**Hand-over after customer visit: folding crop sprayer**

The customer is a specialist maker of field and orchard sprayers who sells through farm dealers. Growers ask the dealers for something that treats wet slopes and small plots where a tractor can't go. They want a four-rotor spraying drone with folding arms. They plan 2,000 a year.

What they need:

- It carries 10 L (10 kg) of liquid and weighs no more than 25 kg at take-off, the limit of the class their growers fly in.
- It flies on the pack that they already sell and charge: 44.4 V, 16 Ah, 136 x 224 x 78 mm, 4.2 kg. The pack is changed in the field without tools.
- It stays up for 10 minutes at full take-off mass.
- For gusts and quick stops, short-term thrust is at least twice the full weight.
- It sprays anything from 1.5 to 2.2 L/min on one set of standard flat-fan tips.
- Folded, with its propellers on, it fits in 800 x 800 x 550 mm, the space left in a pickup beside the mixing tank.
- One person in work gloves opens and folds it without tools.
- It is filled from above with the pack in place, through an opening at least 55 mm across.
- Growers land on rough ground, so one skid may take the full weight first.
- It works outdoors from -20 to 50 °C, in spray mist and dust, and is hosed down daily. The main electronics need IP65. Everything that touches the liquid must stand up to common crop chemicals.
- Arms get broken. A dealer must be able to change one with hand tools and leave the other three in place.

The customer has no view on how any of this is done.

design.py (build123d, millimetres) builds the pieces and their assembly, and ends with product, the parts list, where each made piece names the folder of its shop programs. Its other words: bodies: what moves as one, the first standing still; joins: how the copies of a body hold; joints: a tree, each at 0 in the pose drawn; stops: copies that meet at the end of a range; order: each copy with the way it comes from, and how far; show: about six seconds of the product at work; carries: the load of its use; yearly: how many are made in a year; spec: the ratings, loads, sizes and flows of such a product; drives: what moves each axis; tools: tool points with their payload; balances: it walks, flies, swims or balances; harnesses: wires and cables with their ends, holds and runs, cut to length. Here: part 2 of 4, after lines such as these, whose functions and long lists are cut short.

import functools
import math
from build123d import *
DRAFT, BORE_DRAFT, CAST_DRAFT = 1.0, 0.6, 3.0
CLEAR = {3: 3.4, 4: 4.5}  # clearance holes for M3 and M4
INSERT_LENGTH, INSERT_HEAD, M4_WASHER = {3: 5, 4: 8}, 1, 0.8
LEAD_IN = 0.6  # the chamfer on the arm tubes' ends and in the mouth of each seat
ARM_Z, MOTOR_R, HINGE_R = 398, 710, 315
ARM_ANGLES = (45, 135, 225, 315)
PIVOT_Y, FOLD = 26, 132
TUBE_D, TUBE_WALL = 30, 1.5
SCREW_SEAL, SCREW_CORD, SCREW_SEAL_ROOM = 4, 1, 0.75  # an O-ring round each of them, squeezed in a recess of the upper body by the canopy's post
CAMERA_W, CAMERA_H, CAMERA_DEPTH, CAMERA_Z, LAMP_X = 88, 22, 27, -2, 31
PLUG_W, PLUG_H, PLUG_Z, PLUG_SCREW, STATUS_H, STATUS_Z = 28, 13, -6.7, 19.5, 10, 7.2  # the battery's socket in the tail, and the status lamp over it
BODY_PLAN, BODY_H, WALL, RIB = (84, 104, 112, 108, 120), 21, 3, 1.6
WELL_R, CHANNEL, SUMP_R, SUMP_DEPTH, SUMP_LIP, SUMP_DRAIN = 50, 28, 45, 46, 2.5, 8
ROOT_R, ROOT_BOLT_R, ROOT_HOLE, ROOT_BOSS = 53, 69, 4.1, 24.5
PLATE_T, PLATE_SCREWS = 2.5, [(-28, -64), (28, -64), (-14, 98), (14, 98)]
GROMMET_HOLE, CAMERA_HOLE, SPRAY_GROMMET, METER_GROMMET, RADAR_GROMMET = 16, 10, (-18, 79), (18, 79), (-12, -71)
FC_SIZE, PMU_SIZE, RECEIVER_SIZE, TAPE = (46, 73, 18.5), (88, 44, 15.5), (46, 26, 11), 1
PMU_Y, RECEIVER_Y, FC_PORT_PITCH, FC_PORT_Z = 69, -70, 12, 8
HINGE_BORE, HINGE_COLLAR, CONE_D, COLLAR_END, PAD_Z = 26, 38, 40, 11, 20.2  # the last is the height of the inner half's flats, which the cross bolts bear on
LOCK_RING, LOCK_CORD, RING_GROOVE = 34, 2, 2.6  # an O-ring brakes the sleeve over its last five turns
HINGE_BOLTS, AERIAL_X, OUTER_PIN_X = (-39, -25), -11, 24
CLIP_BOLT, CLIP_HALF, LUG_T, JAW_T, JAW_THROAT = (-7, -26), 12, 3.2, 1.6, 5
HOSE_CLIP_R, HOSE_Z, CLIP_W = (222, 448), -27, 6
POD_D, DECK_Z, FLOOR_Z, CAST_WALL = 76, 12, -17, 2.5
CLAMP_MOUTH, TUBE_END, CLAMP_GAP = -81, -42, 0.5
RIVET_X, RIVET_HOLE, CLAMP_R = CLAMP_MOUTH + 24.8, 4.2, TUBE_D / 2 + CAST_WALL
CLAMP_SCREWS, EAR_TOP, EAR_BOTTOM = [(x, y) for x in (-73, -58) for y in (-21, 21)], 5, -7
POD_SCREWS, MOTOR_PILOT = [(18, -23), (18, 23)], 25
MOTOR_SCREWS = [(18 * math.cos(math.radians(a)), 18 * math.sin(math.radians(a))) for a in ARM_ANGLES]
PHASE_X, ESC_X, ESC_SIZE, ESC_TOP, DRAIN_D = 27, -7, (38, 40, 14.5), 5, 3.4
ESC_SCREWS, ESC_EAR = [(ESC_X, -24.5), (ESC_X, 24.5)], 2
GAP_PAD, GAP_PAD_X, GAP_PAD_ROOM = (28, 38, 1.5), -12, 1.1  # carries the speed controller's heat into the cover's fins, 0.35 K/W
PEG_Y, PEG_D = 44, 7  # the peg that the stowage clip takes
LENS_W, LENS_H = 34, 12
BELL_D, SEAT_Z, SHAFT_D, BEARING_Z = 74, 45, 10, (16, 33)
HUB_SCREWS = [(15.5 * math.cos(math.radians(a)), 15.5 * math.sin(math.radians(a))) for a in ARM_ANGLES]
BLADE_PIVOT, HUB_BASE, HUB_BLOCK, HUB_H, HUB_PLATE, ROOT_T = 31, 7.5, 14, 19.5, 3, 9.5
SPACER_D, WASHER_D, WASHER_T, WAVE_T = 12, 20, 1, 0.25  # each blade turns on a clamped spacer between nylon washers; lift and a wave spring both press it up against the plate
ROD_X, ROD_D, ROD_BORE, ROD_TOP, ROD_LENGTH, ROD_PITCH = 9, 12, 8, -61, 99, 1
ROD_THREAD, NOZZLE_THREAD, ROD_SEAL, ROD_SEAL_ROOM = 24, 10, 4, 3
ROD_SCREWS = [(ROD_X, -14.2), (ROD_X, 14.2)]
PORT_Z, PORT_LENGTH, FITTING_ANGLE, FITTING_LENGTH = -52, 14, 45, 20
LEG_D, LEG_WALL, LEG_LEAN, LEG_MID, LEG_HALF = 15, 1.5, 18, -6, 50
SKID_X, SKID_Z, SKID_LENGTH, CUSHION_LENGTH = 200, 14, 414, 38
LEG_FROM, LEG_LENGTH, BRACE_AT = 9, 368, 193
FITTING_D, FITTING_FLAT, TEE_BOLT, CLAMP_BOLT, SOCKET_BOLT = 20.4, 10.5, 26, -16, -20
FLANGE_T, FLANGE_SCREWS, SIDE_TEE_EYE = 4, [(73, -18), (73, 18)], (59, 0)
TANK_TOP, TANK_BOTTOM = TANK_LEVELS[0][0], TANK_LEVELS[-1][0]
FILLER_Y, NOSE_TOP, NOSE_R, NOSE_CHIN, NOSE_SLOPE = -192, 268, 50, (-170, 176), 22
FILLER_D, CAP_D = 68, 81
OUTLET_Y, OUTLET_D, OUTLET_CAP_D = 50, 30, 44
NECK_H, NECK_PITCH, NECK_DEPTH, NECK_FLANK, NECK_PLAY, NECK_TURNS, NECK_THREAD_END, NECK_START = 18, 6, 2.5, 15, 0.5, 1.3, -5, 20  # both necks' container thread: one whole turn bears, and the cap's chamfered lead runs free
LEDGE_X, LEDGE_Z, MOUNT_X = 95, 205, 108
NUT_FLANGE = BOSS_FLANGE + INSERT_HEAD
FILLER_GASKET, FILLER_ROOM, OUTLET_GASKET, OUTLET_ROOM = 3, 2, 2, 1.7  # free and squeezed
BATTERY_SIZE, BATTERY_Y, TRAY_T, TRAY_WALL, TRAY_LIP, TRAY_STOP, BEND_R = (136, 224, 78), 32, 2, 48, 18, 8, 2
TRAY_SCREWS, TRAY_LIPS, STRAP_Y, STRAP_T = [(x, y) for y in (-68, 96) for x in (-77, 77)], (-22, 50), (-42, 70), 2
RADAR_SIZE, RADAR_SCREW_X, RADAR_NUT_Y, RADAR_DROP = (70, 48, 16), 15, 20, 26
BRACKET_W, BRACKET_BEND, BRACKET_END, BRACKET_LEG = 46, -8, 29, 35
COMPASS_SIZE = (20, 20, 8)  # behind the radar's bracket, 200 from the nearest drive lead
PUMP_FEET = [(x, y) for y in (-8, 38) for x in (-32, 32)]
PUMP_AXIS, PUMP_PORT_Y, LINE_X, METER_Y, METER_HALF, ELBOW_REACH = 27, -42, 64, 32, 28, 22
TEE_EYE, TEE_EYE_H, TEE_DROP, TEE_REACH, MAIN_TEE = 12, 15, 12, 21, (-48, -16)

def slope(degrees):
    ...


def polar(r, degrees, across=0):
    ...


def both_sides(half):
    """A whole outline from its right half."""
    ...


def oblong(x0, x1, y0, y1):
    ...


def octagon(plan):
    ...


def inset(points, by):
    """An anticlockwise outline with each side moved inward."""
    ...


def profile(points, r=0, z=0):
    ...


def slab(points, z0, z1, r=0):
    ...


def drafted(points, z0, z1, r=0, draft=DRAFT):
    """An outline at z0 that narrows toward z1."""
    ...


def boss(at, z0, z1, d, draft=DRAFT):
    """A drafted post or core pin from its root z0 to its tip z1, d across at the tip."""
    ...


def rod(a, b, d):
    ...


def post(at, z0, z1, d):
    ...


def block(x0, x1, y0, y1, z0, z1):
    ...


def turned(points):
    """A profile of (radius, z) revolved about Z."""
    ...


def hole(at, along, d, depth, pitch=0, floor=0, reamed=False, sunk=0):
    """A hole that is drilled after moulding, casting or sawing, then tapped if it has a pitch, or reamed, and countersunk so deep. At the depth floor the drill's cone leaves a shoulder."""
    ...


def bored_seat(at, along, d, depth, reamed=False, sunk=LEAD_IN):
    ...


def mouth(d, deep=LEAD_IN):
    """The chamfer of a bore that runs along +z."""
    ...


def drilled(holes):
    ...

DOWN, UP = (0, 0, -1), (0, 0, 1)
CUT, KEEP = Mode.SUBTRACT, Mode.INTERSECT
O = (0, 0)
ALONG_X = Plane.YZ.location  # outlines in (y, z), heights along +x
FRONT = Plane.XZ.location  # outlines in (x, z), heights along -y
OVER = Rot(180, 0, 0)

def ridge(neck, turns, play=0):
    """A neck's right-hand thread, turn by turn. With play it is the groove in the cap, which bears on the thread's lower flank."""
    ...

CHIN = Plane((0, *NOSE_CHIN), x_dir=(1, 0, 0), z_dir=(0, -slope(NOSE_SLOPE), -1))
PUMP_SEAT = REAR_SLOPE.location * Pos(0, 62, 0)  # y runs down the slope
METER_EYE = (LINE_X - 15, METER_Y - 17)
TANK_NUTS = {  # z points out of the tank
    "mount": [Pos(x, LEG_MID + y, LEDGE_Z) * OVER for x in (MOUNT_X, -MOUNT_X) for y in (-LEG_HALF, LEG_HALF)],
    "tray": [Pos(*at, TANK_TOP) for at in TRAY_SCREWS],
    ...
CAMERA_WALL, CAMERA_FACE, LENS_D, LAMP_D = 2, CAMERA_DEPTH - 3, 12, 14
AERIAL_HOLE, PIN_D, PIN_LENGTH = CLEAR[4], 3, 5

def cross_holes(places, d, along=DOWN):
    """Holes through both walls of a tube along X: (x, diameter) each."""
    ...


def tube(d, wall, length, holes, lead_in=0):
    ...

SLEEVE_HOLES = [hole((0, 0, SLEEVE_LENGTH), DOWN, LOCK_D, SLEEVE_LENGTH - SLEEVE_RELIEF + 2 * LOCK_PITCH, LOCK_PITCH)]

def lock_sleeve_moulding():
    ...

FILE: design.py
def make_lock_sleeve():
    with BuildPart() as sleeve:
        add(lock_sleeve_moulding())
        add(drilled(SLEEVE_HOLES), mode=CUT)
    return sleeve.part


FOLDED_POD = Pos(-HINGE_R, 0) * Rot(0, 0, -90) * Pos(HINGE_R, PIVOT_Y) * Rot(0, 0, FOLD) * Pos(MOTOR_R - HINGE_R, -PIVOT_Y)  # seen from the next hinge
LUG_TOP = CLIP_HALF + LUG_T


def make_stowage_clip():
    peg = (Pos(-CLIP_BOLT[0], -CLIP_BOLT[1]) * FOLDED_POD * Pos(0, PEG_Y)).position
    jaw, heel = (peg.X, peg.Y), -CLIP_BOLT[1] - CONE_D / 2
    with BuildPart() as clip:  # takes the peg of the folded neighbour's drive
        add(boss(O, -CLIP_HALF, CLIP_HALF, 6.4, BORE_DRAFT))
        add(drafted(oblong(-5, 5, heel - 1.6, heel), -CLIP_HALF, 4, 0, BORE_DRAFT))  # the heel lies against the hinge, so that the clip can't turn
        for x in (-2, 2):
            add(drafted(oblong(x - 0.7, x + 0.7, 0, heel - 1), -CLIP_HALF, 4, 0, BORE_DRAFT))
            add(drafted(oblong(x - 0.7, x + 0.7, peg.Y, 0), -CLIP_HALF, 0, 0, BORE_DRAFT))
        add(boss(jaw, -CLIP_HALF, 0, PEG_D - 0.7 + 2 * JAW_T, BORE_DRAFT))
        add(boss(jaw, 0, -CLIP_HALF, PEG_D - 0.8), mode=CUT)
        add(Pos(*jaw) * Rot(0, 0, FOLD - 178) * drafted([(0, -JAW_THROAT / 2), (8, -4.8), (8, 4.8), (0, JAW_THROAT / 2)], 0, -CLIP_HALF), mode=CUT)
        add(boss(O, CLIP_HALF, -CLIP_HALF, 3.2, BORE_DRAFT), mode=CUT)
    return clip.part


def hose_clip(tube_d, hose_d, apart):
    with BuildPart() as clip:
        for z in (CLIP_W / 2, -CLIP_W / 2):
            add([boss(O, 0, z, tube_d + 3), boss((apart, 0), 0, z, hose_d + 3), drafted(oblong(0, apart, -1.2, 1.2), 0, z)])
            add([boss(O, z, 0, 0.975 * tube_d), boss((apart, 0), z, 0, hose_d)], mode=CUT)
        add([side * Pos(0, 0, -CLIP_W / 2) * mouth(0.975 * tube_d) for side in (Pos(), OVER)], mode=CUT)
    return clip.part


def make_arm_hose_clip():
    return hose_clip(TUBE_D, 6, -HOSE_Z)


LEG_CLIP_REACH = 20


def make_leg_hose_clip():
    return hose_clip(LEG_D, 8, LEG_CLIP_REACH)


# ---------------------------------------------------------------- drive housing and drop rod
def pod_room(top):
    way, inner = math.copysign(1, top), abs(top) - CAST_WALL
    with BuildPart() as room:
        add(boss(O, 0, way * inner, POD_D - 2 * CAST_WALL - 2 * inner * slope(CAST_DRAFT), CAST_DRAFT))
        fillet(faces().sort_by(Axis.Z)[-1 if way > 0 else 0].edges(), 1)
        add(drafted(oblong(TUBE_END - 3, -25, -12.5, 12.5), 0, way * 8, 1, CAST_DRAFT))
        add(rod((CLAMP_MOUTH - 30, 0, 0), (TUBE_END + 2, 0, 0), TUBE_D) & drafted(oblong(CLAMP_MOUTH - 32, TUBE_END + 0.8, -20, 20), 0, way * 20, 0, CAST_DRAFT))
    return room.part


def clamp_gap():
    return block(CLAMP_MOUTH - 1, TUBE_END - 6, -30, 30, -CLAMP_GAP, CLAMP_GAP)


def pod_half(top, ear):
    """A round cup and half of the tube clamp, whose faces stand back so that the screws squeeze the tube."""
    way = math.copysign(1, top)
    with BuildPart() as half:
        add(boss(O, 0, top, POD_D - 2 * abs(top) * slope(2), 2))
        fillet(faces().sort_by(Axis.Z)[-1 if way > 0 else 0].edges(), 2)
        add(drafted(oblong(TUBE_END - 4, -25, -16, 16), 0, way * 10.5, 2, 2))
        add(rod((CLAMP_MOUTH - 1, 0, 0), (TUBE_END + 4, 0, 0), TUBE_D + 2 * CAST_WALL) & drafted(oblong(CLAMP_MOUTH, TUBE_END + 3.5, -30, 30), 0, way * 20, 0, 2))
        add(drafted(oblong(CLAMP_SCREWS[0][0] - 5, CLAMP_SCREWS[-1][0] + 5, -25.5, 25.5), 0, ear, 4.5, 2))
        add(pod_room(top), mode=CUT)
        add(clamp_gap(), mode=CUT)
    return half.part


@functools.cache
def motor_mount_casting():
    with BuildPart() as mount:
        add(pod_half(DECK_Z, EAR_TOP))
        add([boss(at, DECK_Z - 1, 0, 7.5, CAST_DRAFT) for at in POD_SCREWS] + [boss(at, DECK_Z - 1, ESC_TOP, 7, CAST_DRAFT) for at in ESC_SCREWS])
    return mount.part


MOTOR_MOUNT_HOLES = [*[hole((*at, EAR_TOP), DOWN, CLEAR[3], EAR_TOP + 1) for at in CLAMP_SCREWS], *[hole((*at, DECK_Z), DOWN, CLEAR[4], 4) for at in MOTOR_SCREWS],
                     hole((RIVET_X, 0, CLAMP_R), DOWN, RIVET_HOLE, 5), hole((PHASE_X, 0, DECK_Z), DOWN, 12, 4), hole((0, 0, DECK_Z), DOWN, MOTOR_PILOT, 4),
                     *[hole((*at, z), UP, 3, DECK_Z + 1 - z, 0.5) for places, z in ((POD_SCREWS, 0), (ESC_SCREWS, ESC_TOP)) for at in places]]


def make_motor_mount():
    with BuildPart() as mount:
        add(motor_mount_casting())
        add(drilled(MOTOR_MOUNT_HOLES), mode=CUT)
    return mount.part


def lens_window(play):
    return drafted(oblong(28, 45, play - LENS_W / 2, LENS_W / 2 - play), 0, -LENS_H, 0, 5)


PEDESTAL_Z = ESC_TOP - ESC_SIZE[2] - GAP_PAD_ROOM


@functools.cache
def drive_cover_casting():
    with BuildPart() as cover:
        add(pod_half(FLOOR_Z, EAR_BOTTOM))
        add([boss(at, FLOOR_Z + 1, 0, 7.5, CAST_DRAFT) for at in POD_SCREWS])
        add(drafted(oblong(GAP_PAD_X - GAP_PAD[0] / 2, GAP_PAD_X + GAP_PAD[0] / 2, -GAP_PAD[1] / 2, GAP_PAD[1] / 2), PEDESTAL_Z, FLOOR_Z + 1, 5, -CAST_DRAFT))
        add([drafted(oblong(x - 1.8, x + 1.8, -16, 16), FLOOR_Z, PEDESTAL_Z - CAST_WALL, 1, 5) for x in (-2, -8, -14, -20)], mode=CUT)
        add([boss(at, FLOOR_Z + 1, FLOOR_Z + 6.5, 7, CAST_DRAFT) for at in ROD_SCREWS])
        add([drafted(oblong(x - 1, x + 1, -y, y), FLOOR_Z + 1, FLOOR_Z - 2.5, 0, 5) for x, y in ((-5, 31), (-11, 30), (-17, 27), (-23, 22), (-29, 14))])  # cooling fins
        add([boss((0, PEG_Y), 0, -13, PEG_D - 0.6, 1.3), drafted(oblong(-1.3, 1.3, POD_D / 2 - 2, PEG_Y), 0, -13, 0, 1.5)])
        add(lens_window(0), mode=CUT)
    return cover.part


DRIVE_COVER_HOLES = [*[hole((*at, EAR_BOTTOM), UP, 3, 1 - EAR_BOTTOM, 0.5) for at in CLAMP_SCREWS], *[hole((*at, FLOOR_Z), UP, 3, 8, 0.5) for at in ROD_SCREWS],
                     *[hole((*at, FLOOR_Z), UP, CLEAR[3], 1 - FLOOR_Z) for at in POD_SCREWS], hole((PHASE_X, 0, FLOOR_Z), UP, DRAIN_D, 4)]


def make_drive_cover():
    with BuildPart() as cover:
        add(drive_cover_casting())
        add(drilled(DRIVE_COVER_HOLES), mode=CUT)
    return cover.part


def make_lamp_lens():
    r = POD_D / 2
    with BuildPart() as lens:
        add(turned([(r - 2.4, 0), (r + 0.6, 0), (r + 0.2, -LENS_H), (r - 2.2, -LENS_H)]))
        add(lens_window(0.1), mode=KEEP)
    return lens.part


PORT = Pos(0, 0, PORT_Z) * Rot(0, -90, 0)  # z points out of the port
ROD_FLANGE, PORT_THREAD, ROD_MOUTH, ROD_SEAT = 6, 6, ROD_TOP - ROD_THREAD, ROD_TOP + ROD_SEAL_ROOM
ROD_MOUNT_HOLES = [hole((0, 0, ROD_MOUTH), UP, ROD_D, ROD_THREAD + 1.5, ROD_PITCH, ROD_SEAT - ROD_MOUTH), hole((-PORT_LENGTH, 0, PORT_Z), (1, 0, 0), PORT_THREAD, PORT_LENGTH, 1, PORT_LENGTH + 1.5)]


def rod_mount_cores():
    """The lightening core from above, the rod's socket from below, and the side port."""
    below = boss(O, ROD_MOUTH, ROD_SEAT, ROD_D - ROD_PITCH - 0.6, BORE_DRAFT).fuse(boss(O, ROD_SEAT, PORT_Z + 5, ROD_BORE - 0.4))
    return [boss(O, FLOOR_Z, PORT_Z + 9, 9.6), below, PORT * boss(O, PORT_LENGTH, 2, PORT_THREAD - 1.3, BORE_DRAFT)]


def rod_mount_moulding():
    with BuildPart() as mount:
        for y in (20, -20):
            add(FRONT * drafted(oblong(-12, 12, FLOOR_Z - ROD_FLANGE, FLOOR_Z + 5), 0, y, 0, BORE_DRAFT))
        add(slab([(10, 0), (4, 19), (-4, 19), (-10, 0), (-4, -19), (4, -19)], FLOOR_Z - ROD_FLANGE - 1, FLOOR_Z, 4), mode=KEEP)
        add(post(O, FLOOR_Z, ROD_MOUTH, 16.5))
        add(PORT * post(O, 0, PORT_LENGTH, 2 * PORT_THREAD))
        add(rod_mount_cores(), mode=CUT)
        add([post((0, y), FLOOR_Z, FLOOR_Z - ROD_FLANGE, CLEAR[3]) for _, y in ROD_SCREWS], mode=CUT)
    return mount.part


def make_rod_mount():
    with BuildPart() as mount:
        add(rod_mount_moulding())
        add(drilled(ROD_MOUNT_HOLES), mode=CUT)
    return mount.part


ROD_CHAMFER = 0.7


def make_drop_rod():
    with BuildPart() as drop:
        with BuildSketch():
            Circle(ROD_D / 2)
        extrude(amount=ROD_LENGTH)
        chamfer(edges().filter_by(GeomType.CIRCLE), ROD_CHAMFER)
        Hole(ROD_BORE / 2)
    return drop.part


# ---------------------------------------------------------------- landing gear
LEG_TOP, SOCKET_DEPTH, TEE_HALF, TEE_HEIGHT, CLAMP_HALF, BRACE_SOCKET = LEG_FROM + LEG_LENGTH, 34, 18, 36, 21, 26
LEVEL = Rot(0, LEG_LEAN, 0)  # the floor's directions, seen from a leg
LEG_HOLES = [*cross_holes([(TEE_BOLT - LEG_FROM, CLEAR[3])], LEG_D),  # where the leg bends, its holes lie on the neutral axis
             *cross_holes([(BRACE_AT + CLAMP_BOLT - LEG_FROM, CLEAR[3]), (LEG_LENGTH + SOCKET_BOLT, CLEAR[3])], LEG_D, (0, 1, 0))]
SKID_HOLES = cross_holes([(SKID_LENGTH / 2 + LEG_MID + y, CLEAR[3]) for y in (-LEG_HALF, LEG_HALF)], LEG_D)
BRACE_LENGTH = 2 * (LEG_HALF - LEG_FROM) - 0.6


def on_leg(s):
    """x and z of the point so far up a leg."""
    return SKID_X - s * math.sin(math.radians(LEG_LEAN)), SKID_Z + s * math.cos(math.radians(LEG_LEAN))


LEG_SEAT = LEG_D + 0.1  # reamed, where a leg ends


def tube_seat(start, floor):
    wide = LEG_SEAT + 2 * abs(floor - start) * slope(BORE_DRAFT)
    return boss(O, start, floor, LEG_SEAT, BORE_DRAFT).fuse(Plane((0, 0, start), z_dir=(0, 0, floor - start)).location * mouth(wide))


def leg_core(start, floor, at=O):
    return boss(at, start, floor, LEG_D - 1, BORE_DRAFT)


def make_leg():
    return tube(LEG_D, LEG_WALL, LEG_LENGTH, LEG_HOLES)


def make_skid():
    return tube(LEG_D, LEG_WALL, SKID_LENGTH, SKID_HOLES)


def make_side_brace():
    return tube(LEG_D, LEG_WALL, BRACE_LENGTH, [])


CUSHION_END, CUSHION_TAPER = 3, 29


def make_skid_cushion():
    with BuildPart() as cushion:
        add(turned([(0, -CUSHION_END), (SKID_Z, -CUSHION_END), (SKID_Z, CUSHION_TAPER), (LEG_D / 2 + 1.5, CUSHION_LENGTH - CUSHION_END), (0, CUSHION_LENGTH - CUSHION_END)]))
        fillet(faces().sort_by(Axis.Z)[0].edges(), 4)
        add([post(O, 0, CUSHION_LENGTH, LEG_D - 0.4), Pos(0, 0, CUSHION_LENGTH - CUSHION_END) * OVER * mouth(LEG_D - 0.4)], mode=CUT)
    return cushion.part


def bolt_pads():
    """The flats for a cross bolt's head and nut."""
    return [drafted(octagon((3.9,) * 5), 0, z) for z in (FITTING_FLAT, -FITTING_FLAT)]


TEE_HOLES = [bored_seat((0, 0, TEE_HEIGHT), DOWN, LEG_SEAT, TEE_HEIGHT - LEG_FROM, reamed=True), *[hole((FITTING_FLAT, 0, z), (-1, 0, 0), CLEAR[3], 2 * FITTING_FLAT + 1) for z in (0, TEE_BOLT)]]


def tee_cores():
    return [leg_core(TEE_HEIGHT, LEG_FROM).fuse(boss(O, LEG_FROM, 0, LEG_D - 2.2)), FRONT * tube_seat(TEE_HALF, 0), FRONT * tube_seat(-TEE_HALF, 0)]


def skid_tee_moulding():
    with BuildPart() as tee:
        add(FRONT * post(O, -TEE_HALF, TEE_HALF, FITTING_D))
        add(post(O, 0, TEE_HEIGHT, FITTING_D - 0.4))
        add([Pos(0, 0, z) * ALONG_X * pad for z in (0, TEE_BOLT) for pad in bolt_pads()])
        add(tee_cores(), mode=CUT)
    return tee.part


def make_skid_tee():
    with BuildPart() as tee:
        add(skid_tee_moulding())
        add(drilled(TEE_HOLES), mode=CUT)
    return tee.part


FLANGE_TOP = ARM_Z - BODY_H - on_leg(LEG_TOP)[1]
LEG_SOCKET_HOLES = [*[hole(tuple((LEVEL * Pos(x - on_leg(LEG_TOP)[0], y, FLANGE_TOP)).position), tuple((LEVEL * Pos(*DOWN)).position), CLEAR[4], FLANGE_T + 1) for x, y in [*FLANGE_SCREWS, SIDE_TEE_EYE]],
                    *[bored_seat((0, s * LEG_HALF, -SOCKET_DEPTH), UP, LEG_SEAT, SOCKET_DEPTH, reamed=True) for s in (1, -1)],
                    *[hole((0, s * (LEG_HALF + FITTING_FLAT), SOCKET_BOLT), (0, -s, 0), CLEAR[3], 2 * FITTING_FLAT + 1) for s in (1, -1)]]


def socket_pins():
    return [boss((0, y), 16, 0, LEG_D - 2) for y in (-LEG_HALF, LEG_HALF)]


@functools.cache
def leg_socket_moulding():
    end, top = LEG_HALF + 11.5, 16
    flat = FITTING_FLAT - 0.03 + (top - SOCKET_BOLT) * slope(BORE_DRAFT)
    with BuildPart() as socket:  # one flange carries both sockets of a side
        add(drafted([(11.2, -end), (11.2, end), (-11.5, end), (-30, 14), (-30, -14), (-11.5, -end)], top, -14, 8))
        add(LEVEL * block(-50, 50, -70, 70, FLANGE_TOP - FLANGE_T, -40), mode=CUT)
        add(drafted(oblong(-1.4, 1.4, -LEG_HALF, LEG_HALF), top, -3.5))
        for y in (-LEG_HALF, LEG_HALF):
            add(boss((0, y), top, -SOCKET_DEPTH, FITTING_D - 0.4, BORE_DRAFT))
            add(drafted(oblong(-4, 4, y - flat, y + flat), top, SOCKET_BOLT - 6, 0, BORE_DRAFT))
            add(leg_core(-SOCKET_DEPTH, 0, (0, y)), mode=CUT)
        add(socket_pins(), mode=CUT)
        add(LEVEL * block(-50, 50, -70, 70, FLANGE_TOP, 40), mode=CUT)
    return socket.part


def make_leg_socket():
    with BuildPart() as socket:
        add(leg_socket_moulding())
        add(drilled(LEG_SOCKET_HOLES), mode=CUT)
    return socket.part


TAB_T, TAB_TOP, TAB_HOLE = 4.5, LEDGE_Z - NUT_FLANGE - on_leg(BRACE_AT)[1], MOUNT_X - on_leg(BRACE_AT)[0]
TANK_CLAMP_HOLES = [hole(tuple((LEVEL * Pos(TAB_HOLE, 0, TAB_TOP)).position), tuple((LEVEL * Pos(*DOWN)).position), 5.5, TAB_T + 1),
                    hole((0, FITTING_FLAT, CLAMP_BOLT), (0, -1, 0), CLEAR[3], 2 * FITTING_FLAT + 1)]


def sleeve_cores():
    return [tube_seat(CLAMP_HALF, 0), tube_seat(-CLAMP_HALF, 0)]


@functools.cache
def tank_clamp_moulding(hand):
    """A sleeve on the leg, with a gusseted tab under the tank's ledge and a socket for the brace toward hand * Y."""
    with BuildPart() as clamp:
        add(post(O, -CLAMP_HALF, CLAMP_HALF, FITTING_D))
        add(FRONT * boss(O, 0, -hand * BRACE_SOCKET, FITTING_D - 0.8, BORE_DRAFT))
        for y in (9.5, -9.5):
            add(LEVEL * FRONT * drafted(oblong(TAB_HOLE - 7.5, 0, TAB_TOP - TAB_T, TAB_TOP), 0, y, 1.5, BORE_DRAFT))
            add(LEVEL * FRONT * drafted([(TAB_HOLE + 5, TAB_TOP - 1), (TAB_HOLE + 5, TAB_TOP - TAB_T - 2), (-3, -19), (-3, TAB_TOP - 1)], 0, y / 5, 0, BORE_DRAFT))
            add(FRONT * drafted(oblong(0, FITTING_FLAT, -4, 4), 0, y / 3, 0, BORE_DRAFT))  # the gate's flat
        add([Pos(0, 0, CLAMP_BOLT) * FRONT * pad for pad in bolt_pads()])
        add([*sleeve_cores(), FRONT * tube_seat(-hand * BRACE_SOCKET, -hand * LEG_FROM)], mode=CUT)
    return clamp.part


def make_tank_clamp_left():
    with BuildPart() as clamp:
        add(tank_clamp_moulding(1))
        add(drilled(TANK_CLAMP_HOLES), mode=CUT)
    return clamp.part


def make_tank_clamp_right():
    with BuildPart() as clamp:
        add(make_tank_clamp_left())
        mirror(about=Plane.XZ, mode=Mode.REPLACE)
    return clamp.part


# ---------------------------------------------------------------- on the tank
CAP_WALL, VENT_D, ELBOW_THREAD, ELBOW_PITCH, OUTLET_BOSS = 2.5, 8, 13.16, 1.337, 9  # the elbow's thread is G1/4


CAP_RELIEF, THREAD_CHAMFER = (-6.2, -1.2), 40  # where the threading tool runs out; the thread is chamfered to its root at both ends, so that it starts without a fin


def screw_cap(neck, outside, lobes):
    """A cap with grip lobes and a plain bore; its seat for the gasket lies at z = 0."""
    bore = neck / 2 + NECK_PLAY
    r = bore + NECK_DEPTH
    with BuildPart() as cap:
        add(boss(O, -NECK_H, CAP_WALL, 2 * (r + 2)))
        fillet(faces().sort_by(Axis.Z)[-1].edges(), 1.5)
        with PolarLocations(r + 1, lobes):
            add(drafted([(-0.6, -r / 6), (outside / 2 - r - 1, -r / 12), (outside / 2 - r - 1, r / 12), (-0.6, r / 6)], -NECK_H, CAP_WALL - 0.8))
        add(turned([(0, 0), (bore - 0.1, 0), (bore + 0.1, LEAD_IN - NECK_H), (bore + 0.1 + LEAD_IN, -NECK_H), (0, -NECK_H)]), mode=CUT)
    return cap.part


def thread_ends(neck):
    """The chamfer in a cap's mouth, and the chamfer and relief behind its thread, as (radius, z) from the rim inward."""
    near, far = CAP_RELIEF
    clear, root = neck / 2, neck / 2 + NECK_DEPTH + NECK_PLAY + 0.1
    run = (root - clear) * slope(THREAD_CHAMFER)
    return [(root, -NECK_H), (clear, run - NECK_H), (clear, near - run), (root, near), (root, far)]


def threaded(moulding, neck, holes):
    with BuildPart() as cap:
        add(moulding)
        add(turned([(0, -NECK_H), *thread_ends(neck), (0, CAP_RELIEF[1])]), mode=CUT)
        for cutter in [*ridge(neck, NECK_H // NECK_PITCH, NECK_PLAY), *drilled(holes)]:
            add(cutter, mode=CUT)
    return cap.part


def filler_cap_moulding():
    with BuildPart() as cap:
        add(screw_cap(FILLER_D, CAP_D, 16))
        add(boss(O, CAP_WALL, CAP_WALL + 1, 22, 20))
        with PolarLocations(0, 3, 90):
            add(drafted(oblong(8, 33, -1.2, 1.2), CAP_WALL, CAP_WALL + 0.8, 0, 20))
    return cap.part


FILLER_CAP_HOLES = [hole((0, 0, CAP_WALL + 1), DOWN, VENT_D, CAP_WALL + 4)]  # drilling takes the sprue's root out


def make_filler_cap():
    return threaded(filler_cap_moulding(), FILLER_D, FILLER_CAP_HOLES)


OUTLET_CAP_HOLES = [hole((0, 0, OUTLET_BOSS), DOWN, ELBOW_THREAD, OUTLET_BOSS + 3, ELBOW_PITCH)]


def outlet_cap_moulding():
    with BuildPart() as cap:
        add(screw_cap(OUTLET_D, OUTLET_CAP_D, 12))
        add(boss(O, CAP_WALL, OUTLET_BOSS, 19))
        add(boss(O, 0, OUTLET_BOSS - CAP_WALL, ELBOW_THREAD - 2), mode=CUT)  # leaves a web under the sprue, which the tap's drill takes out
    return cap.part


def make_outlet_cap():
    return threaded(outlet_cap_moulding(), OUTLET_D, OUTLET_CAP_HOLES)


def gasket_sizes(neck):
    return neck + 2 * NECK_PLAY + 0.2, neck - 8


def gasket(neck, t):
    with BuildPart() as ring:
        with BuildSketch():
            Circle(gasket_sizes(neck)[0] / 2)
            Circle(gasket_sizes(neck)[1] / 2, mode=CUT)
        extrude(amount=t)
    return ring.part


def make_filler_gasket():
    return gasket(FILLER_D, FILLER_GASKET)


def make_outlet_gasket():
    return gasket(OUTLET_D, OUTLET_GASKET)


def past_bend(angle):
    """Where sheet that runs along +y lies after it is bent up."""
    return Pos(0, 0, TRAY_T + BEND_R) * Rot(angle, 0, 0) * Pos(0, 0, -TRAY_T - BEND_R)


FLANGE_CORNER = 4


def flange_leg(width, leg, taper=0):
    """The flat that follows a bend, narrower at its end by so much on each side."""
    face = profile(both_sides([(width / 2, 0), (width / 2 - taper, leg)]))
    return face.fillet_2d(FLANGE_CORNER, face.vertices().group_by(Axis.Y)[-1])


def flange(width, leg, angle, taper=0):
    """A bend that starts at y = 0, and the straight leg after it."""
    with BuildPart() as bent:
        add(past_bend(angle) * Solid.extrude(flange_leg(width, leg, taper), (0, 0, TRAY_T)))
        add(Solid.revolve(FRONT * profile(oblong(-width / 2, width / 2, 0, TRAY_T)), angle, Axis((0, 0, TRAY_T + BEND_R), (1, 0, 0))))
    return bent.part


TRAY_X, TRAY_FRONT, TRAY_REAR, TRAY_EAR, TANK_HOLE = BATTERY_SIZE[0] / 2 - 1, BATTERY_Y - BATTERY_SIZE[1] / 2 + 1, BATTERY_Y + BATTERY_SIZE[1] / 2 - 1, 8, 5.5
TRAY_FLANGES = [((0, TRAY_FRONT), 180, 2 * TRAY_X, TRAY_WALL - BEND_R), ((0, TRAY_REAR), 0, 80, TRAY_STOP - BEND_R),  # middle of the bend's start, heading, width, leg
                *[((s * TRAY_X, sum(TRAY_LIPS) / 2), -s * 90, TRAY_LIPS[1] - TRAY_LIPS[0], TRAY_LIP - BEND_R) for s in (1, -1)]]
TRAY_WINDOWS = [oblong(x - 19, x + 19, y - 34, y + 34) for x in (-26, 26) for y in (BATTERY_Y - 41, BATTERY_Y + 41)]
FRONT_WALL = Pos(0, TRAY_FRONT) * Rot(0, 0, 180)
CHEEKS, CHEEK_W, CHEEK_LEG, CHEEK_TAPER = [Pos(s * TRAY_X, 23) * Rot(0, 0, -s * 90) for s in (1, -1)], 36, 22, 9  # on the front wall
WALL_SLOTS = [profile(oblong(-44, 44, y - 1.25, y + 1.25), 1) for y in (13, 24, 35)]


def tray_base():
    with BuildSketch() as base:
        Polygon(*oblong(-TRAY_X, TRAY_X, TRAY_FRONT, TRAY_REAR), align=None)
        for x, y in TRAY_SCREWS[1::2]:
            add(profile(oblong(-x - TRAY_EAR, x + TRAY_EAR, y - TRAY_EAR, y + TRAY_EAR), 6))
        add([profile(window, 8) for window in TRAY_WINDOWS], mode=CUT)
        with Locations(*TRAY_SCREWS):
            Circle(TANK_HOLE / 2, mode=CUT)
    return base.sketch


def make_battery_tray():
    with BuildPart() as tray:
        extrude(tray_base(), amount=TRAY_T)
        add([Pos(*at) * Rot(0, 0, heading) * flange(width, leg, 90) for at, heading, width, leg in TRAY_FLANGES])
        add([FRONT_WALL * past_bend(90) * start * flange(CHEEK_W, CHEEK_LEG, 90, CHEEK_TAPER) for start in CHEEKS])
        add([FRONT_WALL * past_bend(90) * Solid.extrude(slot, (0, 0, TRAY_T)) for slot in WALL_SLOTS], mode=CUT)
    return tray.part


BRACKET_START, BRACKET_ANGLE = Pos(0, BRACKET_BEND) * Rot(0, 0, 180), 90 - NOSE_SLOPE


def bracket_base():
    with BuildSketch() as base:
        Polygon(*oblong(-BRACKET_W / 2, BRACKET_W / 2, BRACKET_BEND, BRACKET_END), align=None)
        fillet(vertices().group_by(Axis.Y)[-1], FLANGE_CORNER)
        with Locations((RADAR_SCREW_X, RADAR_NUT_Y), (-RADAR_SCREW_X, RADAR_NUT_Y)):
            Circle(CLEAR[4] / 2, mode=CUT)
    return base.sketch


def make_radar_bracket():
    with BuildPart() as bracket:
        extrude(bracket_base(), amount=TRAY_T)
        add(BRACKET_START * flange(BRACKET_W, BRACKET_LEG, BRACKET_ANGLE))
        add([BRACKET_START * past_bend(BRACKET_ANGLE) * post((x, RADAR_DROP), 0, TRAY_T, CLEAR[3]) for x in (RADAR_SCREW_X, -RADAR_SCREW_X)], mode=CUT)
    return bracket.part


# ---------------------------------------------------------------- bought parts
CAP_HEADS, BUTTON_HEADS, NUTS = {3: (5.5, 2.5), 4: (7, 3), 5: (8.5, 4)}, {3: (5.7, 1.65, 2), 4: (7.6, 2.2, 2.5), 5: (9.5, 2.75, 3)}, {3: (5.5, 2.4, 4), 4: (7, 3.2, 5), 5: (8, 4.7, 6.2)}


def hexagon(flats, z0, z1):
    return slab([polar(flats / math.sqrt(3), 60 * k) for k in range(6)], z0, z1)


def ring(bore, outside, z0, z1):
    return turned(oblong(bore / 2, outside / 2, z0, z1))


@functools.cache
def make_cap_screw(m, length):
    head, key = CAP_HEADS[m]
    with BuildPart() as screw:
        add(turned([(0, -length), (0.38 * m, -length), (m / 2, 0.12 * m - length), (m / 2, 0), (head / 2, 0), (head / 2, 0.9 * m), (0.45 * head, m), (0, m)]))
        add(hexagon(key, 0.45 * m, m), mode=CUT)
    return screw.part


@functools.cache
def make_button_screw(m, length):
    head, high, key = BUTTON_HEADS[m]
    with BuildPart() as screw:
        add(turned([(0, -length), (0.38 * m, -length), (m / 2, 0.12 * m - length), (m / 2, 0), (head / 2, 0), (head / 2, 0.15 * high), (0.43 * head, 0.6 * high), (0.25 * head, high), (0, high)]))
        add(hexagon(key, 0.4 * high, high), mode=CUT)
    return screw.part


def make_tapping_screw():
    with BuildPart() as screw:
        add(turned([(0, -9.5), (0.3, -9.5), (1.45, -7.2), (1.45, 0), (2.75, 0), (2.75, 1.4), (1.8, 2.4), (0, 2.4)]))
        add([block(-1.4, 1.4, -0.35, 0.35, 1.1, 3), block(-0.35, 0.35, -1.4, 1.4, 1.1, 3)], mode=CUT)
    return screw.part


@functools.cache
def make_lock_nut(m):
    flats, high, whole = NUTS[m]
    with BuildPart() as nut:
        add([hexagon(flats, 0, high), boss(O, high, whole, 0.8 * flats, 14)])
        Hole(m / 2)
    return nut.part


@functools.cache
def make_ring(bore, outside, z0, z1):
    """A washer, an insert or one ring of a bearing."""
    with BuildPart() as piece:
        add(ring(bore, outside, z0, z1))
    return piece.part


def make_flanged_insert():
    with BuildPart() as insert:
        add([ring(4, 5, -INSERT_LENGTH[4], 0), ring(4, 8, 0, INSERT_HEAD)])
    return insert.part


def make_lock_ring():
    with BuildPart() as seal:
        Torus((LOCK_RING + LOCK_CORD) / 2, LOCK_CORD / 2)
    return seal.part


def make_screw_seal():
    with BuildPart() as seal:
        Torus((SCREW_SEAL + SCREW_CORD) / 2, SCREW_CORD / 2)
    return seal.part


def make_spring_pin():
    with BuildPart() as pin:  # as fitted
        add(ring(PIN_D - 1.2, PIN_D, 0, PIN_LENGTH))
        add(block(0, PIN_D, -0.1, 0.1, 0, PIN_LENGTH), mode=CUT)
    return pin.part


def make_blind_rivet():
    r, grip = RIVET_HOLE / 2, CAST_WALL + TUBE_WALL + 0.2
    with BuildPart() as rivet:
        add(turned([(1, 1.2), (2.5, 1), (4, 0.3), (4, 0), (r, 0), (r, -grip), (r + 0.6, -grip - 0.3), (r, -grip - 2.5), (0, -grip - 3), (0, -2), (1, -2)]))
    return rivet.part


WAVE_H = HUB_H - HUB_BASE - ROOT_T - 2 * WASHER_T


def make_wave_spring():
    rise = (WAVE_H - WAVE_T) / 2
    wave = [(x, rise + rise * math.cos(math.radians(22.5 * x))) for x in range(-12, 13)]
    with BuildPart() as spring:  # as fitted
        with BuildSketch(Plane.XZ):
            with BuildLine():
                low, high = Spline(*wave), Spline(*[(x, z + WAVE_T) for x, z in wave])
                Line(low @ 0, high @ 0)
                Line(low @ 1, high @ 1)
            make_face()
        extrude(amount=12, both=True)
        add(ring(SPACER_D + 0.4, WASHER_D, -1, WAVE_H + 1), mode=KEEP)
    return spring.part


def make_shaft_clip():
    with BuildPart() as clip:
        add(ring(8, 16, 0, 1))
        add(block(0, 9, -3.3, 3.3, 0, 1), mode=CUT)
    return clip.part


@functools.cache
def make_grommet(bore, seat=GROMMET_HOLE):
    r = seat / 2
    with BuildPart() as grommet:
        add(turned([(bore / 2, -2), (r + 2, -2), (r + 2, 0), (r, 0), (r, WALL), (r + 0.7, WALL), (r - 0.5, WALL + 2), (bore / 2, WALL + 2)]))
    return grommet.part


STACK, STACK_D, SLOTS, POLES, BEARING_D, BEARING_W, HUB_THREAD = (16.8, 38.8), 67, 36, 40, 22, 6, 8


def stator_teeth():
    return [Rot(0, 0, k * 360 / SLOTS) * slab([(23, -0.9), (32.2, -0.9), (STACK_D / 2 - 0.1, -2.2), (STACK_D / 2 - 0.1, 2.2), (32.2, 0.9), (23, 0.9)], *STACK) for k in range(SLOTS)]


def make_motor_stator():
    with BuildPart() as stator:
        add([post(O, DECK_Z, DECK_Z + 2.5, BELL_D - 2), boss(O, DECK_Z, DECK_Z - 1.5, MOTOR_PILOT - 0.6, 10), post(O, DECK_Z, BEARING_Z[1] + BEARING_W, 26), post(O, DECK_Z, 21, 45), ring(44, 49, *STACK)])
        add(stator_teeth())
        add([post(O, 0, BEARING_Z[0] + BEARING_W, BEARING_D - 0.01), post(O, DECK_Z, SEAT_Z, 19), post(O, BEARING_Z[1], SEAT_Z, BEARING_D - 0.01)], mode=CUT)
        add([post(at, DECK_Z, 21, 4) for at in MOTOR_SCREWS], mode=CUT)
    return stator.part


def make_motor_winding():
    with BuildPart() as winding:
        add(ring(50, 53, STACK[0] - 1.8, STACK[0] - 0.5))
        with PolarLocations(0, SLOTS):
            add(slab([(25.5, -1.9), (31.8, -2.5), (31.8, 2.5), (25.5, 1.9)], STACK[0] - 1.5, STACK[1] + 1.5).cut(stator_teeth()[0]))
    return winding.part

def make_motor_rotor():
    r, top, shoulder, lid, seat = BELL_D / 2, SEAT_Z - 2, BEARING_Z[1] + BEARING_W, SEAT_Z - 4.2, SEAT_Z - HUB_THREAD
    bands = [p for z in (19, 24, 37) for p in ((r, z - 0.3), (r - 0.5, z), (r - 0.5, z + 1), (r, z + 1.3))]
    with BuildPart() as rotor:
        add(turned([(0, 13), (5, 13), (5, BEARING_Z[0] - 1.05), (4, BEARING_Z[0] - 1.05), (4, BEARING_Z[0]), (5, BEARING_Z[0]), (5, shoulder), (6.5, shoulder), (6.5, lid), (13.6, lid), (13.6, seat), (19, seat), (19, lid),
                    (r - 1.6, lid), (r - 1.6, STACK[0] - 1.5), (r, STACK[0] - 1.5), *bands, (r, top - 1), (r - 1, top), (20, top), (19, SEAT_Z),
                    (SHAFT_D / 2 - 0.02, SEAT_Z), (SHAFT_D / 2 - 0.02, SEAT_Z + 2.6), (SHAFT_D / 2 - 0.5, SEAT_Z + 3), (0, SEAT_Z + 3)]))
        with PolarLocations(0, POLES):
            add(block(STACK_D / 2 + 0.4, r - 1.3, -2.2, 2.2, *STACK))
        with PolarLocations(0, 12, 15):
            add(slab([(23, -3), (32, -5), (32, 5), (23, 3)], lid - 1, SEAT_Z, 1.5), mode=CUT)  # cooling air
        add([post(at, seat, SEAT_Z, 3) for at in HUB_SCREWS], mode=CUT)
    return rotor.part


def case(size, r):
    """A box with round upright edges, standing on z = 0."""
    return slab(oblong(-size[0] / 2, size[0] / 2, -size[1] / 2, size[1] / 2), 0, size[2], r)


def socket(at, heading, pins):
    """The mouth of a JST GH socket that faces that way."""
    return Pos(*at) * Rot(0, 0, heading) * block(-3.2, 1, -0.625 * pins - 0.8, 0.625 * pins + 0.8, -2.3, 2.3)


SOCKET_RISE = 4


def round_socket(place):
    """The collar and the mouth of an M8 socket that stands on a face."""
    return place * post(O, -3, SOCKET_RISE, 11), place * post(O, SOCKET_RISE - 7.2, SOCKET_RISE, 8.4)


def make_speed_controller():
    top, reach = ESC_SIZE[2], ESC_SCREWS[1][1]
    with BuildPart() as unit:
        add([case(ESC_SIZE, 6), slab(oblong(-4.5, 4.5, -reach - 4, reach + 4), top - ESC_EAR, top, 3)])
        add([rod((0, y, 5), (ESC_SIZE[0] / 2 + 5, y, 5), 5) for y in (-11, 11)])  # its position lamps
        add([post((0, y), 0, top, CLEAR[3]) for _, y in ESC_SCREWS], mode=CUT)
    return unit.part


def make_gap_pad():
    with BuildPart() as pad:
        add(case(GAP_PAD, 5))
    return pad.part


FC_PORTS = {name: (side, (k - 2) * FC_PORT_PITCH, pins) for side, row in ((1, [("GNSS 4", 4), ("M4", 5), ("LAMP", 3), ("M1", 5), ("POWER", 8)]),
                                                                        (-1, [("GNSS 3", 4), ("M3", 5), ("RADAR", 4), ("M2", 5), ("SPRAY", 6)])) for k, (name, pins) in enumerate(row)}
LINK_X = 13


def make_flight_controller():
    with BuildPart() as unit:
        add(case(FC_SIZE, 3))
        chamfer(faces().sort_by(Axis.Z)[-1].edges(), 1)
        add([socket((side * FC_SIZE[0] / 2, y, FC_PORT_Z), 90 - 90 * side, pins) for side, y, pins in FC_PORTS.values()], mode=CUT)
        add(socket((LINK_X, -FC_SIZE[1] / 2, FC_PORT_Z), -90, 5), mode=CUT)
    return unit.part


def make_power_module():
    with BuildPart() as unit:
        add(case(PMU_SIZE, 4))
        chamfer(faces().sort_by(Axis.Z)[-1].edges(), 2.5)
    return unit.part


def make_receiver():
    w, d, h = RECEIVER_SIZE
    with BuildPart() as unit:
        add(case(RECEIVER_SIZE, 2))
        add([socket((-LINK_X, d / 2, h / 2), 90, 5), socket((-w / 2, 0, h / 2), 180, 4)], mode=CUT)
    return unit.part


TAPE_SIZE = (40, 22, TAPE)


def make_damping_tape():
    with BuildPart() as tape:
        add(case(TAPE_SIZE, 2))
    return tape.part


CAMERA_BACK = 8


def make_camera():
    seat = CAMERA_FACE - CAMERA_WALL
    with BuildPart() as unit:
        add([block(-8, 8, -8, 8, CAMERA_BACK, seat), post(O, seat, CAMERA_DEPTH + 1, LENS_D), block(-LAMP_X, LAMP_X, 1.5, 7.5, 12, 13.6)])
        add([post((x, 0), 12, seat, LAMP_D + 2) for x in (LAMP_X, -LAMP_X)])
        add(boss(O, CAMERA_DEPTH + 1, CAMERA_DEPTH, 6, 50), mode=CUT)
    return unit.part


def make_headlamp():
    with BuildPart() as lamp:
        add(post(O, 0, CAMERA_WALL + 2.5, LAMP_D))
        fillet(faces().sort_by(Axis.Z)[-1].edges(), 1)
    return lamp.part


def make_status_lamp():
    with BuildPart() as lamp:
        add(case((PLUG_W, STATUS_H, 15), 1.5))
        chamfer(faces().sort_by(Axis.Z)[-1].edges(), 1)
    return lamp.part


FOOT_T = 1.2


def aerial_foot():
    return slab(oblong(HINGE_BOLTS[0] - 5, AERIAL_X + 6, -5, 5), 0, FOOT_T, 3).cut(*[post((x, 0), 0, FOOT_T, CLEAR[3]) for x in HINGE_BOLTS])


def make_satellite_antenna():
    with BuildPart() as antenna:
        add(aerial_foot())
        add(Pos(AERIAL_X + 3, 0) * turned([(0, 0), (10, 0), (10, 7), (8.5, 9), (8.2, 42), (6.5, 44), (0, 44)]))
    return antenna.part


def make_whip_aerial():
    with BuildPart() as aerial:
        add([aerial_foot(), slab(oblong(AERIAL_X - 5, AERIAL_X + 5, -4, 15), 0, FOOT_T, 3)])
        add(Pos(AERIAL_X, 10) * turned([(0, 0), (4, 0), (4, 14), (3, 17), (2.6, 94), (1.6, 95), (0, 95)]))
    return aerial.part


RADAR_SOCKETS = [Pos(RADAR_SIZE[0] / 2, 0, RADAR_SIZE[2] / 2) * Rot(0, 90, 0), Pos(6.1 - RADAR_SIZE[0] / 2, 16) * OVER]  # the bus comes in at the side, and goes on to the compass behind


def make_radar():
    collars, mouths = zip(*map(round_socket, RADAR_SOCKETS))
    with BuildPart() as radar:
        add(case(RADAR_SIZE, 4))
        chamfer(faces().sort_by(Axis.Z)[-1].edges(), 1.5)
        add(collars)
        add([*mouths, *[post((x, 0), 0, 8, 3) for x in (RADAR_SCREW_X, -RADAR_SCREW_X)]], mode=CUT)
    return radar.part


def make_compass():
    with BuildPart() as compass:
        add(case(COMPASS_SIZE, 3))
        chamfer(faces().sort_by(Axis.Z)[-1].edges(), 1)
    return compass.part


def make_battery():
    w, l, h = (BATTERY_SIZE[0] / 2, BATTERY_SIZE[1] / 2, BATTERY_SIZE[2])
    with BuildPart() as battery:
        add(ALONG_X * slab(both_sides([(l, 0), (l, h - 24), (l - 22, h)]), -w, w))
        fillet(edges(), 4)
        for side in (Pos(), Rot(0, 0, 180)):
            add(side * Plane((0, l - 11, h - 12), x_dir=(1, 0, 0), z_dir=(0, 24, 22)).location * drafted(oblong(-50, 50, -10, 10), 0.5, -2, 6, 30), mode=CUT)  # a grip in each shoulder
            add([side * ALONG_X * slab(oblong(y - 4, y + 4, 24, h - 12), w - 1.2, w, 2) for y in range(-56, 57, 16)], mode=CUT)  # ribs on each side
    return battery.part


def make_battery_strap():
    w, h = BATTERY_SIZE[0] / 2, BATTERY_SIZE[2]
    with BuildPart() as strap:
        with BuildSketch(Plane.XZ):
            for grow, mode in ((STRAP_T, Mode.ADD), (0, CUT)):
                loop = profile(oblong(-w - grow, w + grow, -TRAY_T - grow, h + grow))
                loop = loop.fillet_2d(4 + grow, loop.vertices().group_by(Axis.Y)[-1])
                add(loop.fillet_2d(0.8 + grow, loop.vertices().group_by(Axis.Y)[0]), mode=mode)
        extrude(amount=10, both=True)
    return strap.part


SOCKET_FLANGE, SOCKET_BACK, SOCKET_MOUTH, PLUG_BACK = 3, -14, 14, 36


def plug_body(z0, z1, less=0):
    return slab(inset(oblong(-PLUG_W / 2, PLUG_W / 2, -PLUG_H / 2, PLUG_H / 2), less), z0, z1, 3 - less)


def make_power_socket():
    with BuildPart() as unit:
        add([plug_body(SOCKET_BACK, SOCKET_MOUTH), slab(oblong(-PLUG_SCREW - 4, PLUG_SCREW + 4, -PLUG_H / 2 - 2, PLUG_H / 2 + 2), 0, SOCKET_FLANGE, 4)])
        add([plug_body(SOCKET_FLANGE, SOCKET_MOUTH, 1), *[post((x, 0), 0, SOCKET_FLANGE, CLEAR[3]) for x in (PLUG_SCREW, -PLUG_SCREW)]], mode=CUT)
    return unit.part


def make_battery_plug():
    with BuildPart() as plug:
        add([plug_body(SOCKET_MOUTH, PLUG_BACK), plug_body(SOCKET_FLANGE, SOCKET_MOUTH, 1)])
    return plug.part


PUMP_LINE, PUMP_HALF, PUMP_FOOT = Pos(0, 0, PUMP_AXIS) * Rot(-90, 0, 0), 61.5, 3  # z runs along the shaft, from the head to the motor
PUMP_SOCKET, METER_SOCKET = Pos(0, 52, PUMP_AXIS) * Rot(0, -65, 0) * Pos(0, 0, 25), Pos(16, 0, PUMP_AXIS + 4) * Rot(0, 90, 0)


def make_pump():
    with BuildPart() as pump:
        add([slab(oblong(-38, 38, PUMP_FEET[0][1] - 8, PUMP_FEET[-1][1] + 8), 0, PUMP_FOOT, 5), block(-14, 14, -14, 44, 0, 10)])
        add(PUMP_LINE * turned([(0, -8), (24, -8), (24, 44), (25, 44), (25, PUMP_HALF - 2), (23, PUMP_HALF), (0, PUMP_HALF)]))
        add([PUMP_LINE * slab(oblong(-25, 25, -24, 24), -54, -6, 7), PUMP_LINE * slab(oblong(-16, 16, -16, 16), -PUMP_HALF, -54, 5)])
        add([PUMP_LINE * post((x, y), -56, -54, 5.5) for x in (-19.5, 19.5) for y in (-18.5, 18.5)])
        add([rod((0, PUMP_PORT_Y, PUMP_AXIS), (x, PUMP_PORT_Y, PUMP_AXIS), d) for x, d in ((LINE_X - 10, 12), (10 - LINE_X, 8))])  # both ports with their stubs of hose
        add(rod((-LINE_X, PUMP_PORT_Y, PUMP_AXIS), (LINE_X, PUMP_PORT_Y, PUMP_AXIS), 5.5), mode=CUT)
        add([post((0, -20), 0, PUMP_AXIS, 2), *[post(at, 0, PUMP_FOOT, TANK_HOLE) for at in PUMP_FEET]], mode=CUT)  # the crankcase's breather, and the holes in the foot
        add(PUMP_LINE * turned([(0, -28), (14, -28), (14, -10), (4.03, -10), (4.03, 0), (15.4, 0), (15.4, 36), (4.03, 36), (4.03, 44), (0, 44)]), mode=CUT)
        for feature, mode in zip(round_socket(PUMP_SOCKET), (Mode.ADD, CUT)):
            add(feature, mode=mode)
    return pump.part


def make_pump_rotor():
    with BuildPart() as rotor:
        add([PUMP_LINE * post(O, -24, 43, 8), PUMP_LINE * post(O, 0.1, 35.9, 30), PUMP_LINE * post((1.5, 0), -24, -14, 22)])  # shaft, magnets, eccentric
    return rotor.part


def push_in(hose, reach):
    """One leg of a push-in fitting along z, with its release collar."""
    r = hose / 2
    return turned([(0, 0), (r + 1.2, 0), (r + 1.2, 5), (r + 2.5, 8), (r + 2.5, reach - 3), (r + 1, reach - 3), (r + 1, reach - 1.5), (r + 2.5, reach - 1.5), (r + 2.5, reach), (0, reach)])


def make_pump_elbow(hose):
    """z is the hose's leg; the leg toward -x takes the pump's spigot."""
    with BuildPart() as elbow:
        add([block(-hose / 2 - 1.5, hose / 2 + 1.5, -hose / 2 - 1.5, hose / 2 + 1.5, -hose / 2 - 1.5, hose / 2 + 1.5)])
        fillet(edges(), 3)
        add([push_in(hose, ELBOW_REACH), Rot(0, -90, 0) * push_in(hose + 0.2, ELBOW_REACH)])
        add([post(O, -3, ELBOW_REACH, 5), Rot(0, -90, 0) * post(O, -3, 11, 5.5), Rot(0, -90, 0) * post(O, 10, ELBOW_REACH, hose)], mode=CUT)
    return elbow.part


OUTLET_RISE = 14


def make_outlet_elbow():
    with BuildPart() as elbow:
        add([post(O, -8, 0, ELBOW_THREAD), hexagon(17, 0, 4), post(O, 4, OUTLET_RISE + 8, 15)])
        add(Pos(0, 0, OUTLET_RISE) * Rot(0, 90, 0) * push_in(12, ELBOW_REACH))
        add([post(O, -8, OUTLET_RISE + 5, 8.5), rod((0, 0, OUTLET_RISE), (ELBOW_REACH, 0, OUTLET_RISE), 8)], mode=CUT)
    return elbow.part


def make_hose_tee(run):
    """An 8 mm branch toward +y and a run along x, beside the eye that it is screwed on by."""
    middle = Pos(0, TEE_EYE, TEE_DROP)
    with BuildPart() as tee:
        add([post(O, 0, TEE_EYE_H, 8.5), block(-3, 3, 0, TEE_EYE, TEE_DROP - 3, TEE_DROP + 2), middle * block(-5.6, 5.6, -5.6, 5.6, -5.6, 5.6)])
        add([middle * Rot(0, a, 0) * push_in(run, TEE_REACH) for a in (90, -90)] + [middle * Rot(-90, 0, 0) * push_in(8, TEE_REACH)])
        add([post(O, 0, TEE_EYE_H, CLEAR[4]), middle * rod((-TEE_REACH, 0, 0), (TEE_REACH, 0, 0), 4), middle * rod((0, -3, 0), (0, TEE_REACH, 0), 5)], mode=CUT)
    return tee.part


def make_flow_meter():
    eye = (METER_EYE[0] - LINE_X, METER_EYE[1] - METER_Y)
    with BuildPart() as meter:
        add([post(O, PUMP_AXIS - 11, PUMP_AXIS + 11, 32), post(O, 0, PUMP_AXIS, 14), slab(oblong(eye[0] - 5, 8, eye[1] - 5, 8), 0, PUMP_FOOT, 4)])
        add([Pos(0, 0, PUMP_AXIS) * Rot(a, 0, 0) * push_in(12, METER_HALF) for a in (90, -90)])
        add([post(eye, 0, PUMP_FOOT, CLEAR[4]), rod((0, -METER_HALF, PUMP_AXIS), (0, METER_HALF, PUMP_AXIS), 8)], mode=CUT)
        for feature, mode in zip(round_socket(METER_SOCKET), (Mode.ADD, CUT)):
            add(feature, mode=mode)
    return meter.part


FITTING_BEND = Pos(0, 0, 8) * Rot(0, FITTING_ANGLE, 0)


def make_rod_fitting():
    with BuildPart() as fitting:
        add([post(O, -6, 0, PORT_THREAD), hexagon(10, 0, 4), post(O, 4, 8, 8.4), FITTING_BEND * Solid.make_sphere(4.5), FITTING_BEND * push_in(5.5, FITTING_LENGTH)])
        add([post(O, -6, 8.8, 3.4), FITTING_BEND * post(O, -0.8, FITTING_LENGTH, 3.6)], mode=CUT)
    return fitting.part


NOZZLE_END, VALVE_Z = -40, -14


def make_nozzle_body():
    with BuildPart() as body:
        add(turned([(0, NOZZLE_THREAD), (8.5, NOZZLE_THREAD), (8.5, -4), (7, -6), (7, -28), (9, -28), (9, -31), (7, -31), (7, NOZZLE_END), (0, NOZZLE_END)]))
        add(Pos(0, 0, VALVE_Z) * Rot(0, -90, 0) * turned([(0, 0), (6, 0), (6, 9), (11.5, 10), (11.5, 22), (7, 23), (6, 32), (0, 32)]))  # the drip valve
        add([Pos(0, 0, VALVE_Z) * Rot(45 * k, 0, 0) * block(-21, -11, -1, 1, -12.5, 12.5) for k in range(4)])
        add([post(O, -1.5, NOZZLE_THREAD, ROD_D), post(O, -ROD_SEAL_ROOM, 0, ROD_D - ROD_PITCH), post(O, NOZZLE_END, 0, 5)], mode=CUT)
    return body.part


def make_nozzle_cap():
    with BuildPart() as cap:
        add(turned([(0, 8), (11, 8), (11, -1), (8, -6), (0, -6)]))
        add(ALONG_X * slab(both_sides([(8, -4), (14, 0), (14, 6), (9, 8)]), -1.5, 1.5))
        add([post(O, -1.5, 8, 14), post(O, -6, 0, 9)], mode=CUT)
    return cap.part


def make_nozzle_tip():
    with BuildPart() as tip:
        add(turned([(2, 0), (7, 0), (7, -1.5), (4.5, -1.5), (4.5, -7), (3, -9), (0.5, -9), (0.5, -6), (2, -5)]))
        add(FRONT * slab([(0, -7), (-0.9, -9.5), (0.9, -9.5)], -6, 6), mode=CUT)
    return tip.part


def make_drain_valve():
    r = SUMP_DRAIN / 2
    with BuildPart() as valve:  # lets water and air out of the sump, and none in
        add(turned([(0, -1.6), (5, -1.6), (7, -0.6), (7, 0), (r, 0), (r, WALL), (r + 0.6, WALL), (r - 0.4, WALL + 0.8), (r - 1.2, WALL + 0.8), (r - 1.2, -0.8), (0, -0.8)]))
    return valve.part


def make_vent():
    with BuildPart() as vent:
        add(turned([(0, 2), (6, 2), (7, 1), (7, 0), (VENT_D / 2, 0), (VENT_D / 2, -CAP_WALL - 1.1), (VENT_D / 2 + 0.4, -CAP_WALL - 1.1), (VENT_D / 2 - 0.4, -6), (3, -6), (2, 1), (0, 1)]))
    return vent.part


def make_strainer():
    with BuildPart() as strainer:
        add(turned([(7.5, 0), (10.5, 0), (10.5, 1), (8.5, 1), (8, 22), (0, 22), (0, 21.5), (7.5, 21.5)]))
        add([Rot(0, 0, 45 * k) * block(-10, 10, -1.5, 1.5, 3, 19) for k in range(4)], mode=CUT)
    return strainer.part


# ---------------------------------------------------------------- places
BODY = Pos(0, 0, ARM_Z)
ARMS = [BODY * Rot(0, 0, a) for a in ARM_ANGLES]
HINGES = [arm * Pos(HINGE_R, 0) for arm in ARMS]
IN_TUBES = [arm * Pos(ROOT_R, 0) * ALONG_X for arm in ARMS]
PODS = [arm * Pos(MOTOR_R, 0) for arm in ARMS]
AT_DRIVES = [pod * Pos(TUBE_END, 0) * ALONG_X * OVER for pod in PODS]
HUBS = [pod * Pos(0, 0, SEAT_Z) * Rot(0, 0, 90) for pod in PODS]
PIVOTS = [hub * Rot(0, 0, a) * Pos(BLADE_PIVOT, 0) for hub in HUBS for a in (0, 180)]
RODS = [pod * Pos(ROD_X, 0) for pod in PODS]
NOZZLES = [place * Pos(0, 0, ROD_TOP - ROD_LENGTH) for place in RODS]
ON_PAD = Pos(0, 0, PAD_Z)
SIDES = [Pos(0, LEG_MID) * Rot(0, 0, a) for a in (0, 180)]
GEARS = [side * Pos(SKID_X, 0, SKID_Z) * Rot(0, -LEG_LEAN, 0) for side in SIDES]
LEGS = [gear * Pos(0, y) for gear in GEARS for y in (-LEG_HALF, LEG_HALF)]  # +x front, +x rear, -x rear, -x front
LEG_CLIPS = [LEGS[1] * Pos(0, 0, 240) * Rot(0, 0, -35), LEGS[2] * Pos(0, 0, 240) * Rot(0, 0, 35)]
PLUG, STATUS = (BODY * Pos(0, BODY_PLAN[2]) * Rot(math.copysign(DRAFT, z) - 90, 0, 0) * Pos(0, -z) for z in (PLUG_Z, STATUS_Z))
CROSS_BOLTS = [*[leg * Pos(0, 0, z) * Rot(90 - 180 * (k % 2), 0, 0) for z in (LEG_TOP + SOCKET_BOLT, BRACE_AT + CLAMP_BOLT) for k, leg in enumerate(LEGS)],
               *[leg * Pos(0, 0, z) * Rot(0, 90, 0) for z in (TEE_BOLT, 0) for leg in LEGS]]
UNDER_FLANGE = ARM_Z - BODY_H - FLANGE_T
SIDE_TEES = [side * Pos(*SIDE_TEE_EYE, UNDER_FLANGE) * OVER * Rot(0, 0, -90) for side in SIDES]
ON_NUT = Pos(0, 0, NUT_FLANGE)
PUMP, TANK_TEE = PUMP_SEAT * ON_NUT, TANK_NUTS["tee"][0] * ON_NUT * Rot(0, 0, 180)
METER = PUMP * Pos(LINE_X, METER_Y)
INLET, DELIVERY = (PUMP * Pos(x, PUMP_PORT_Y, PUMP_AXIS) * Rot(-90, 0, a) for x, a in ((LINE_X, 0), (-LINE_X, 180)))
BRACKET = CHIN.location * ON_NUT
RADAR = BRACKET * BRACKET_START * past_bend(BRACKET_ANGLE) * Pos(0, RADAR_DROP, TRAY_T)
COMPASS = RADAR * Pos(0, -2, -TRAY_T) * OVER
TRAY = Pos(0, 0, TANK_TOP + NUT_FLANGE)
BATTERY = TRAY * Pos(0, BATTERY_Y, TRAY_T)
DECK = BODY * Pos(0, 0, BODY_H + PLATE_T)
CONTROLLER, POWER_MODULE, RECEIVER = (DECK * Pos(0, y, TAPE) for y in (0, PMU_Y, RECEIVER_Y))
CAMERA = BODY * Pos(0, -BODY_PLAN[1], CAMERA_Z) * FRONT
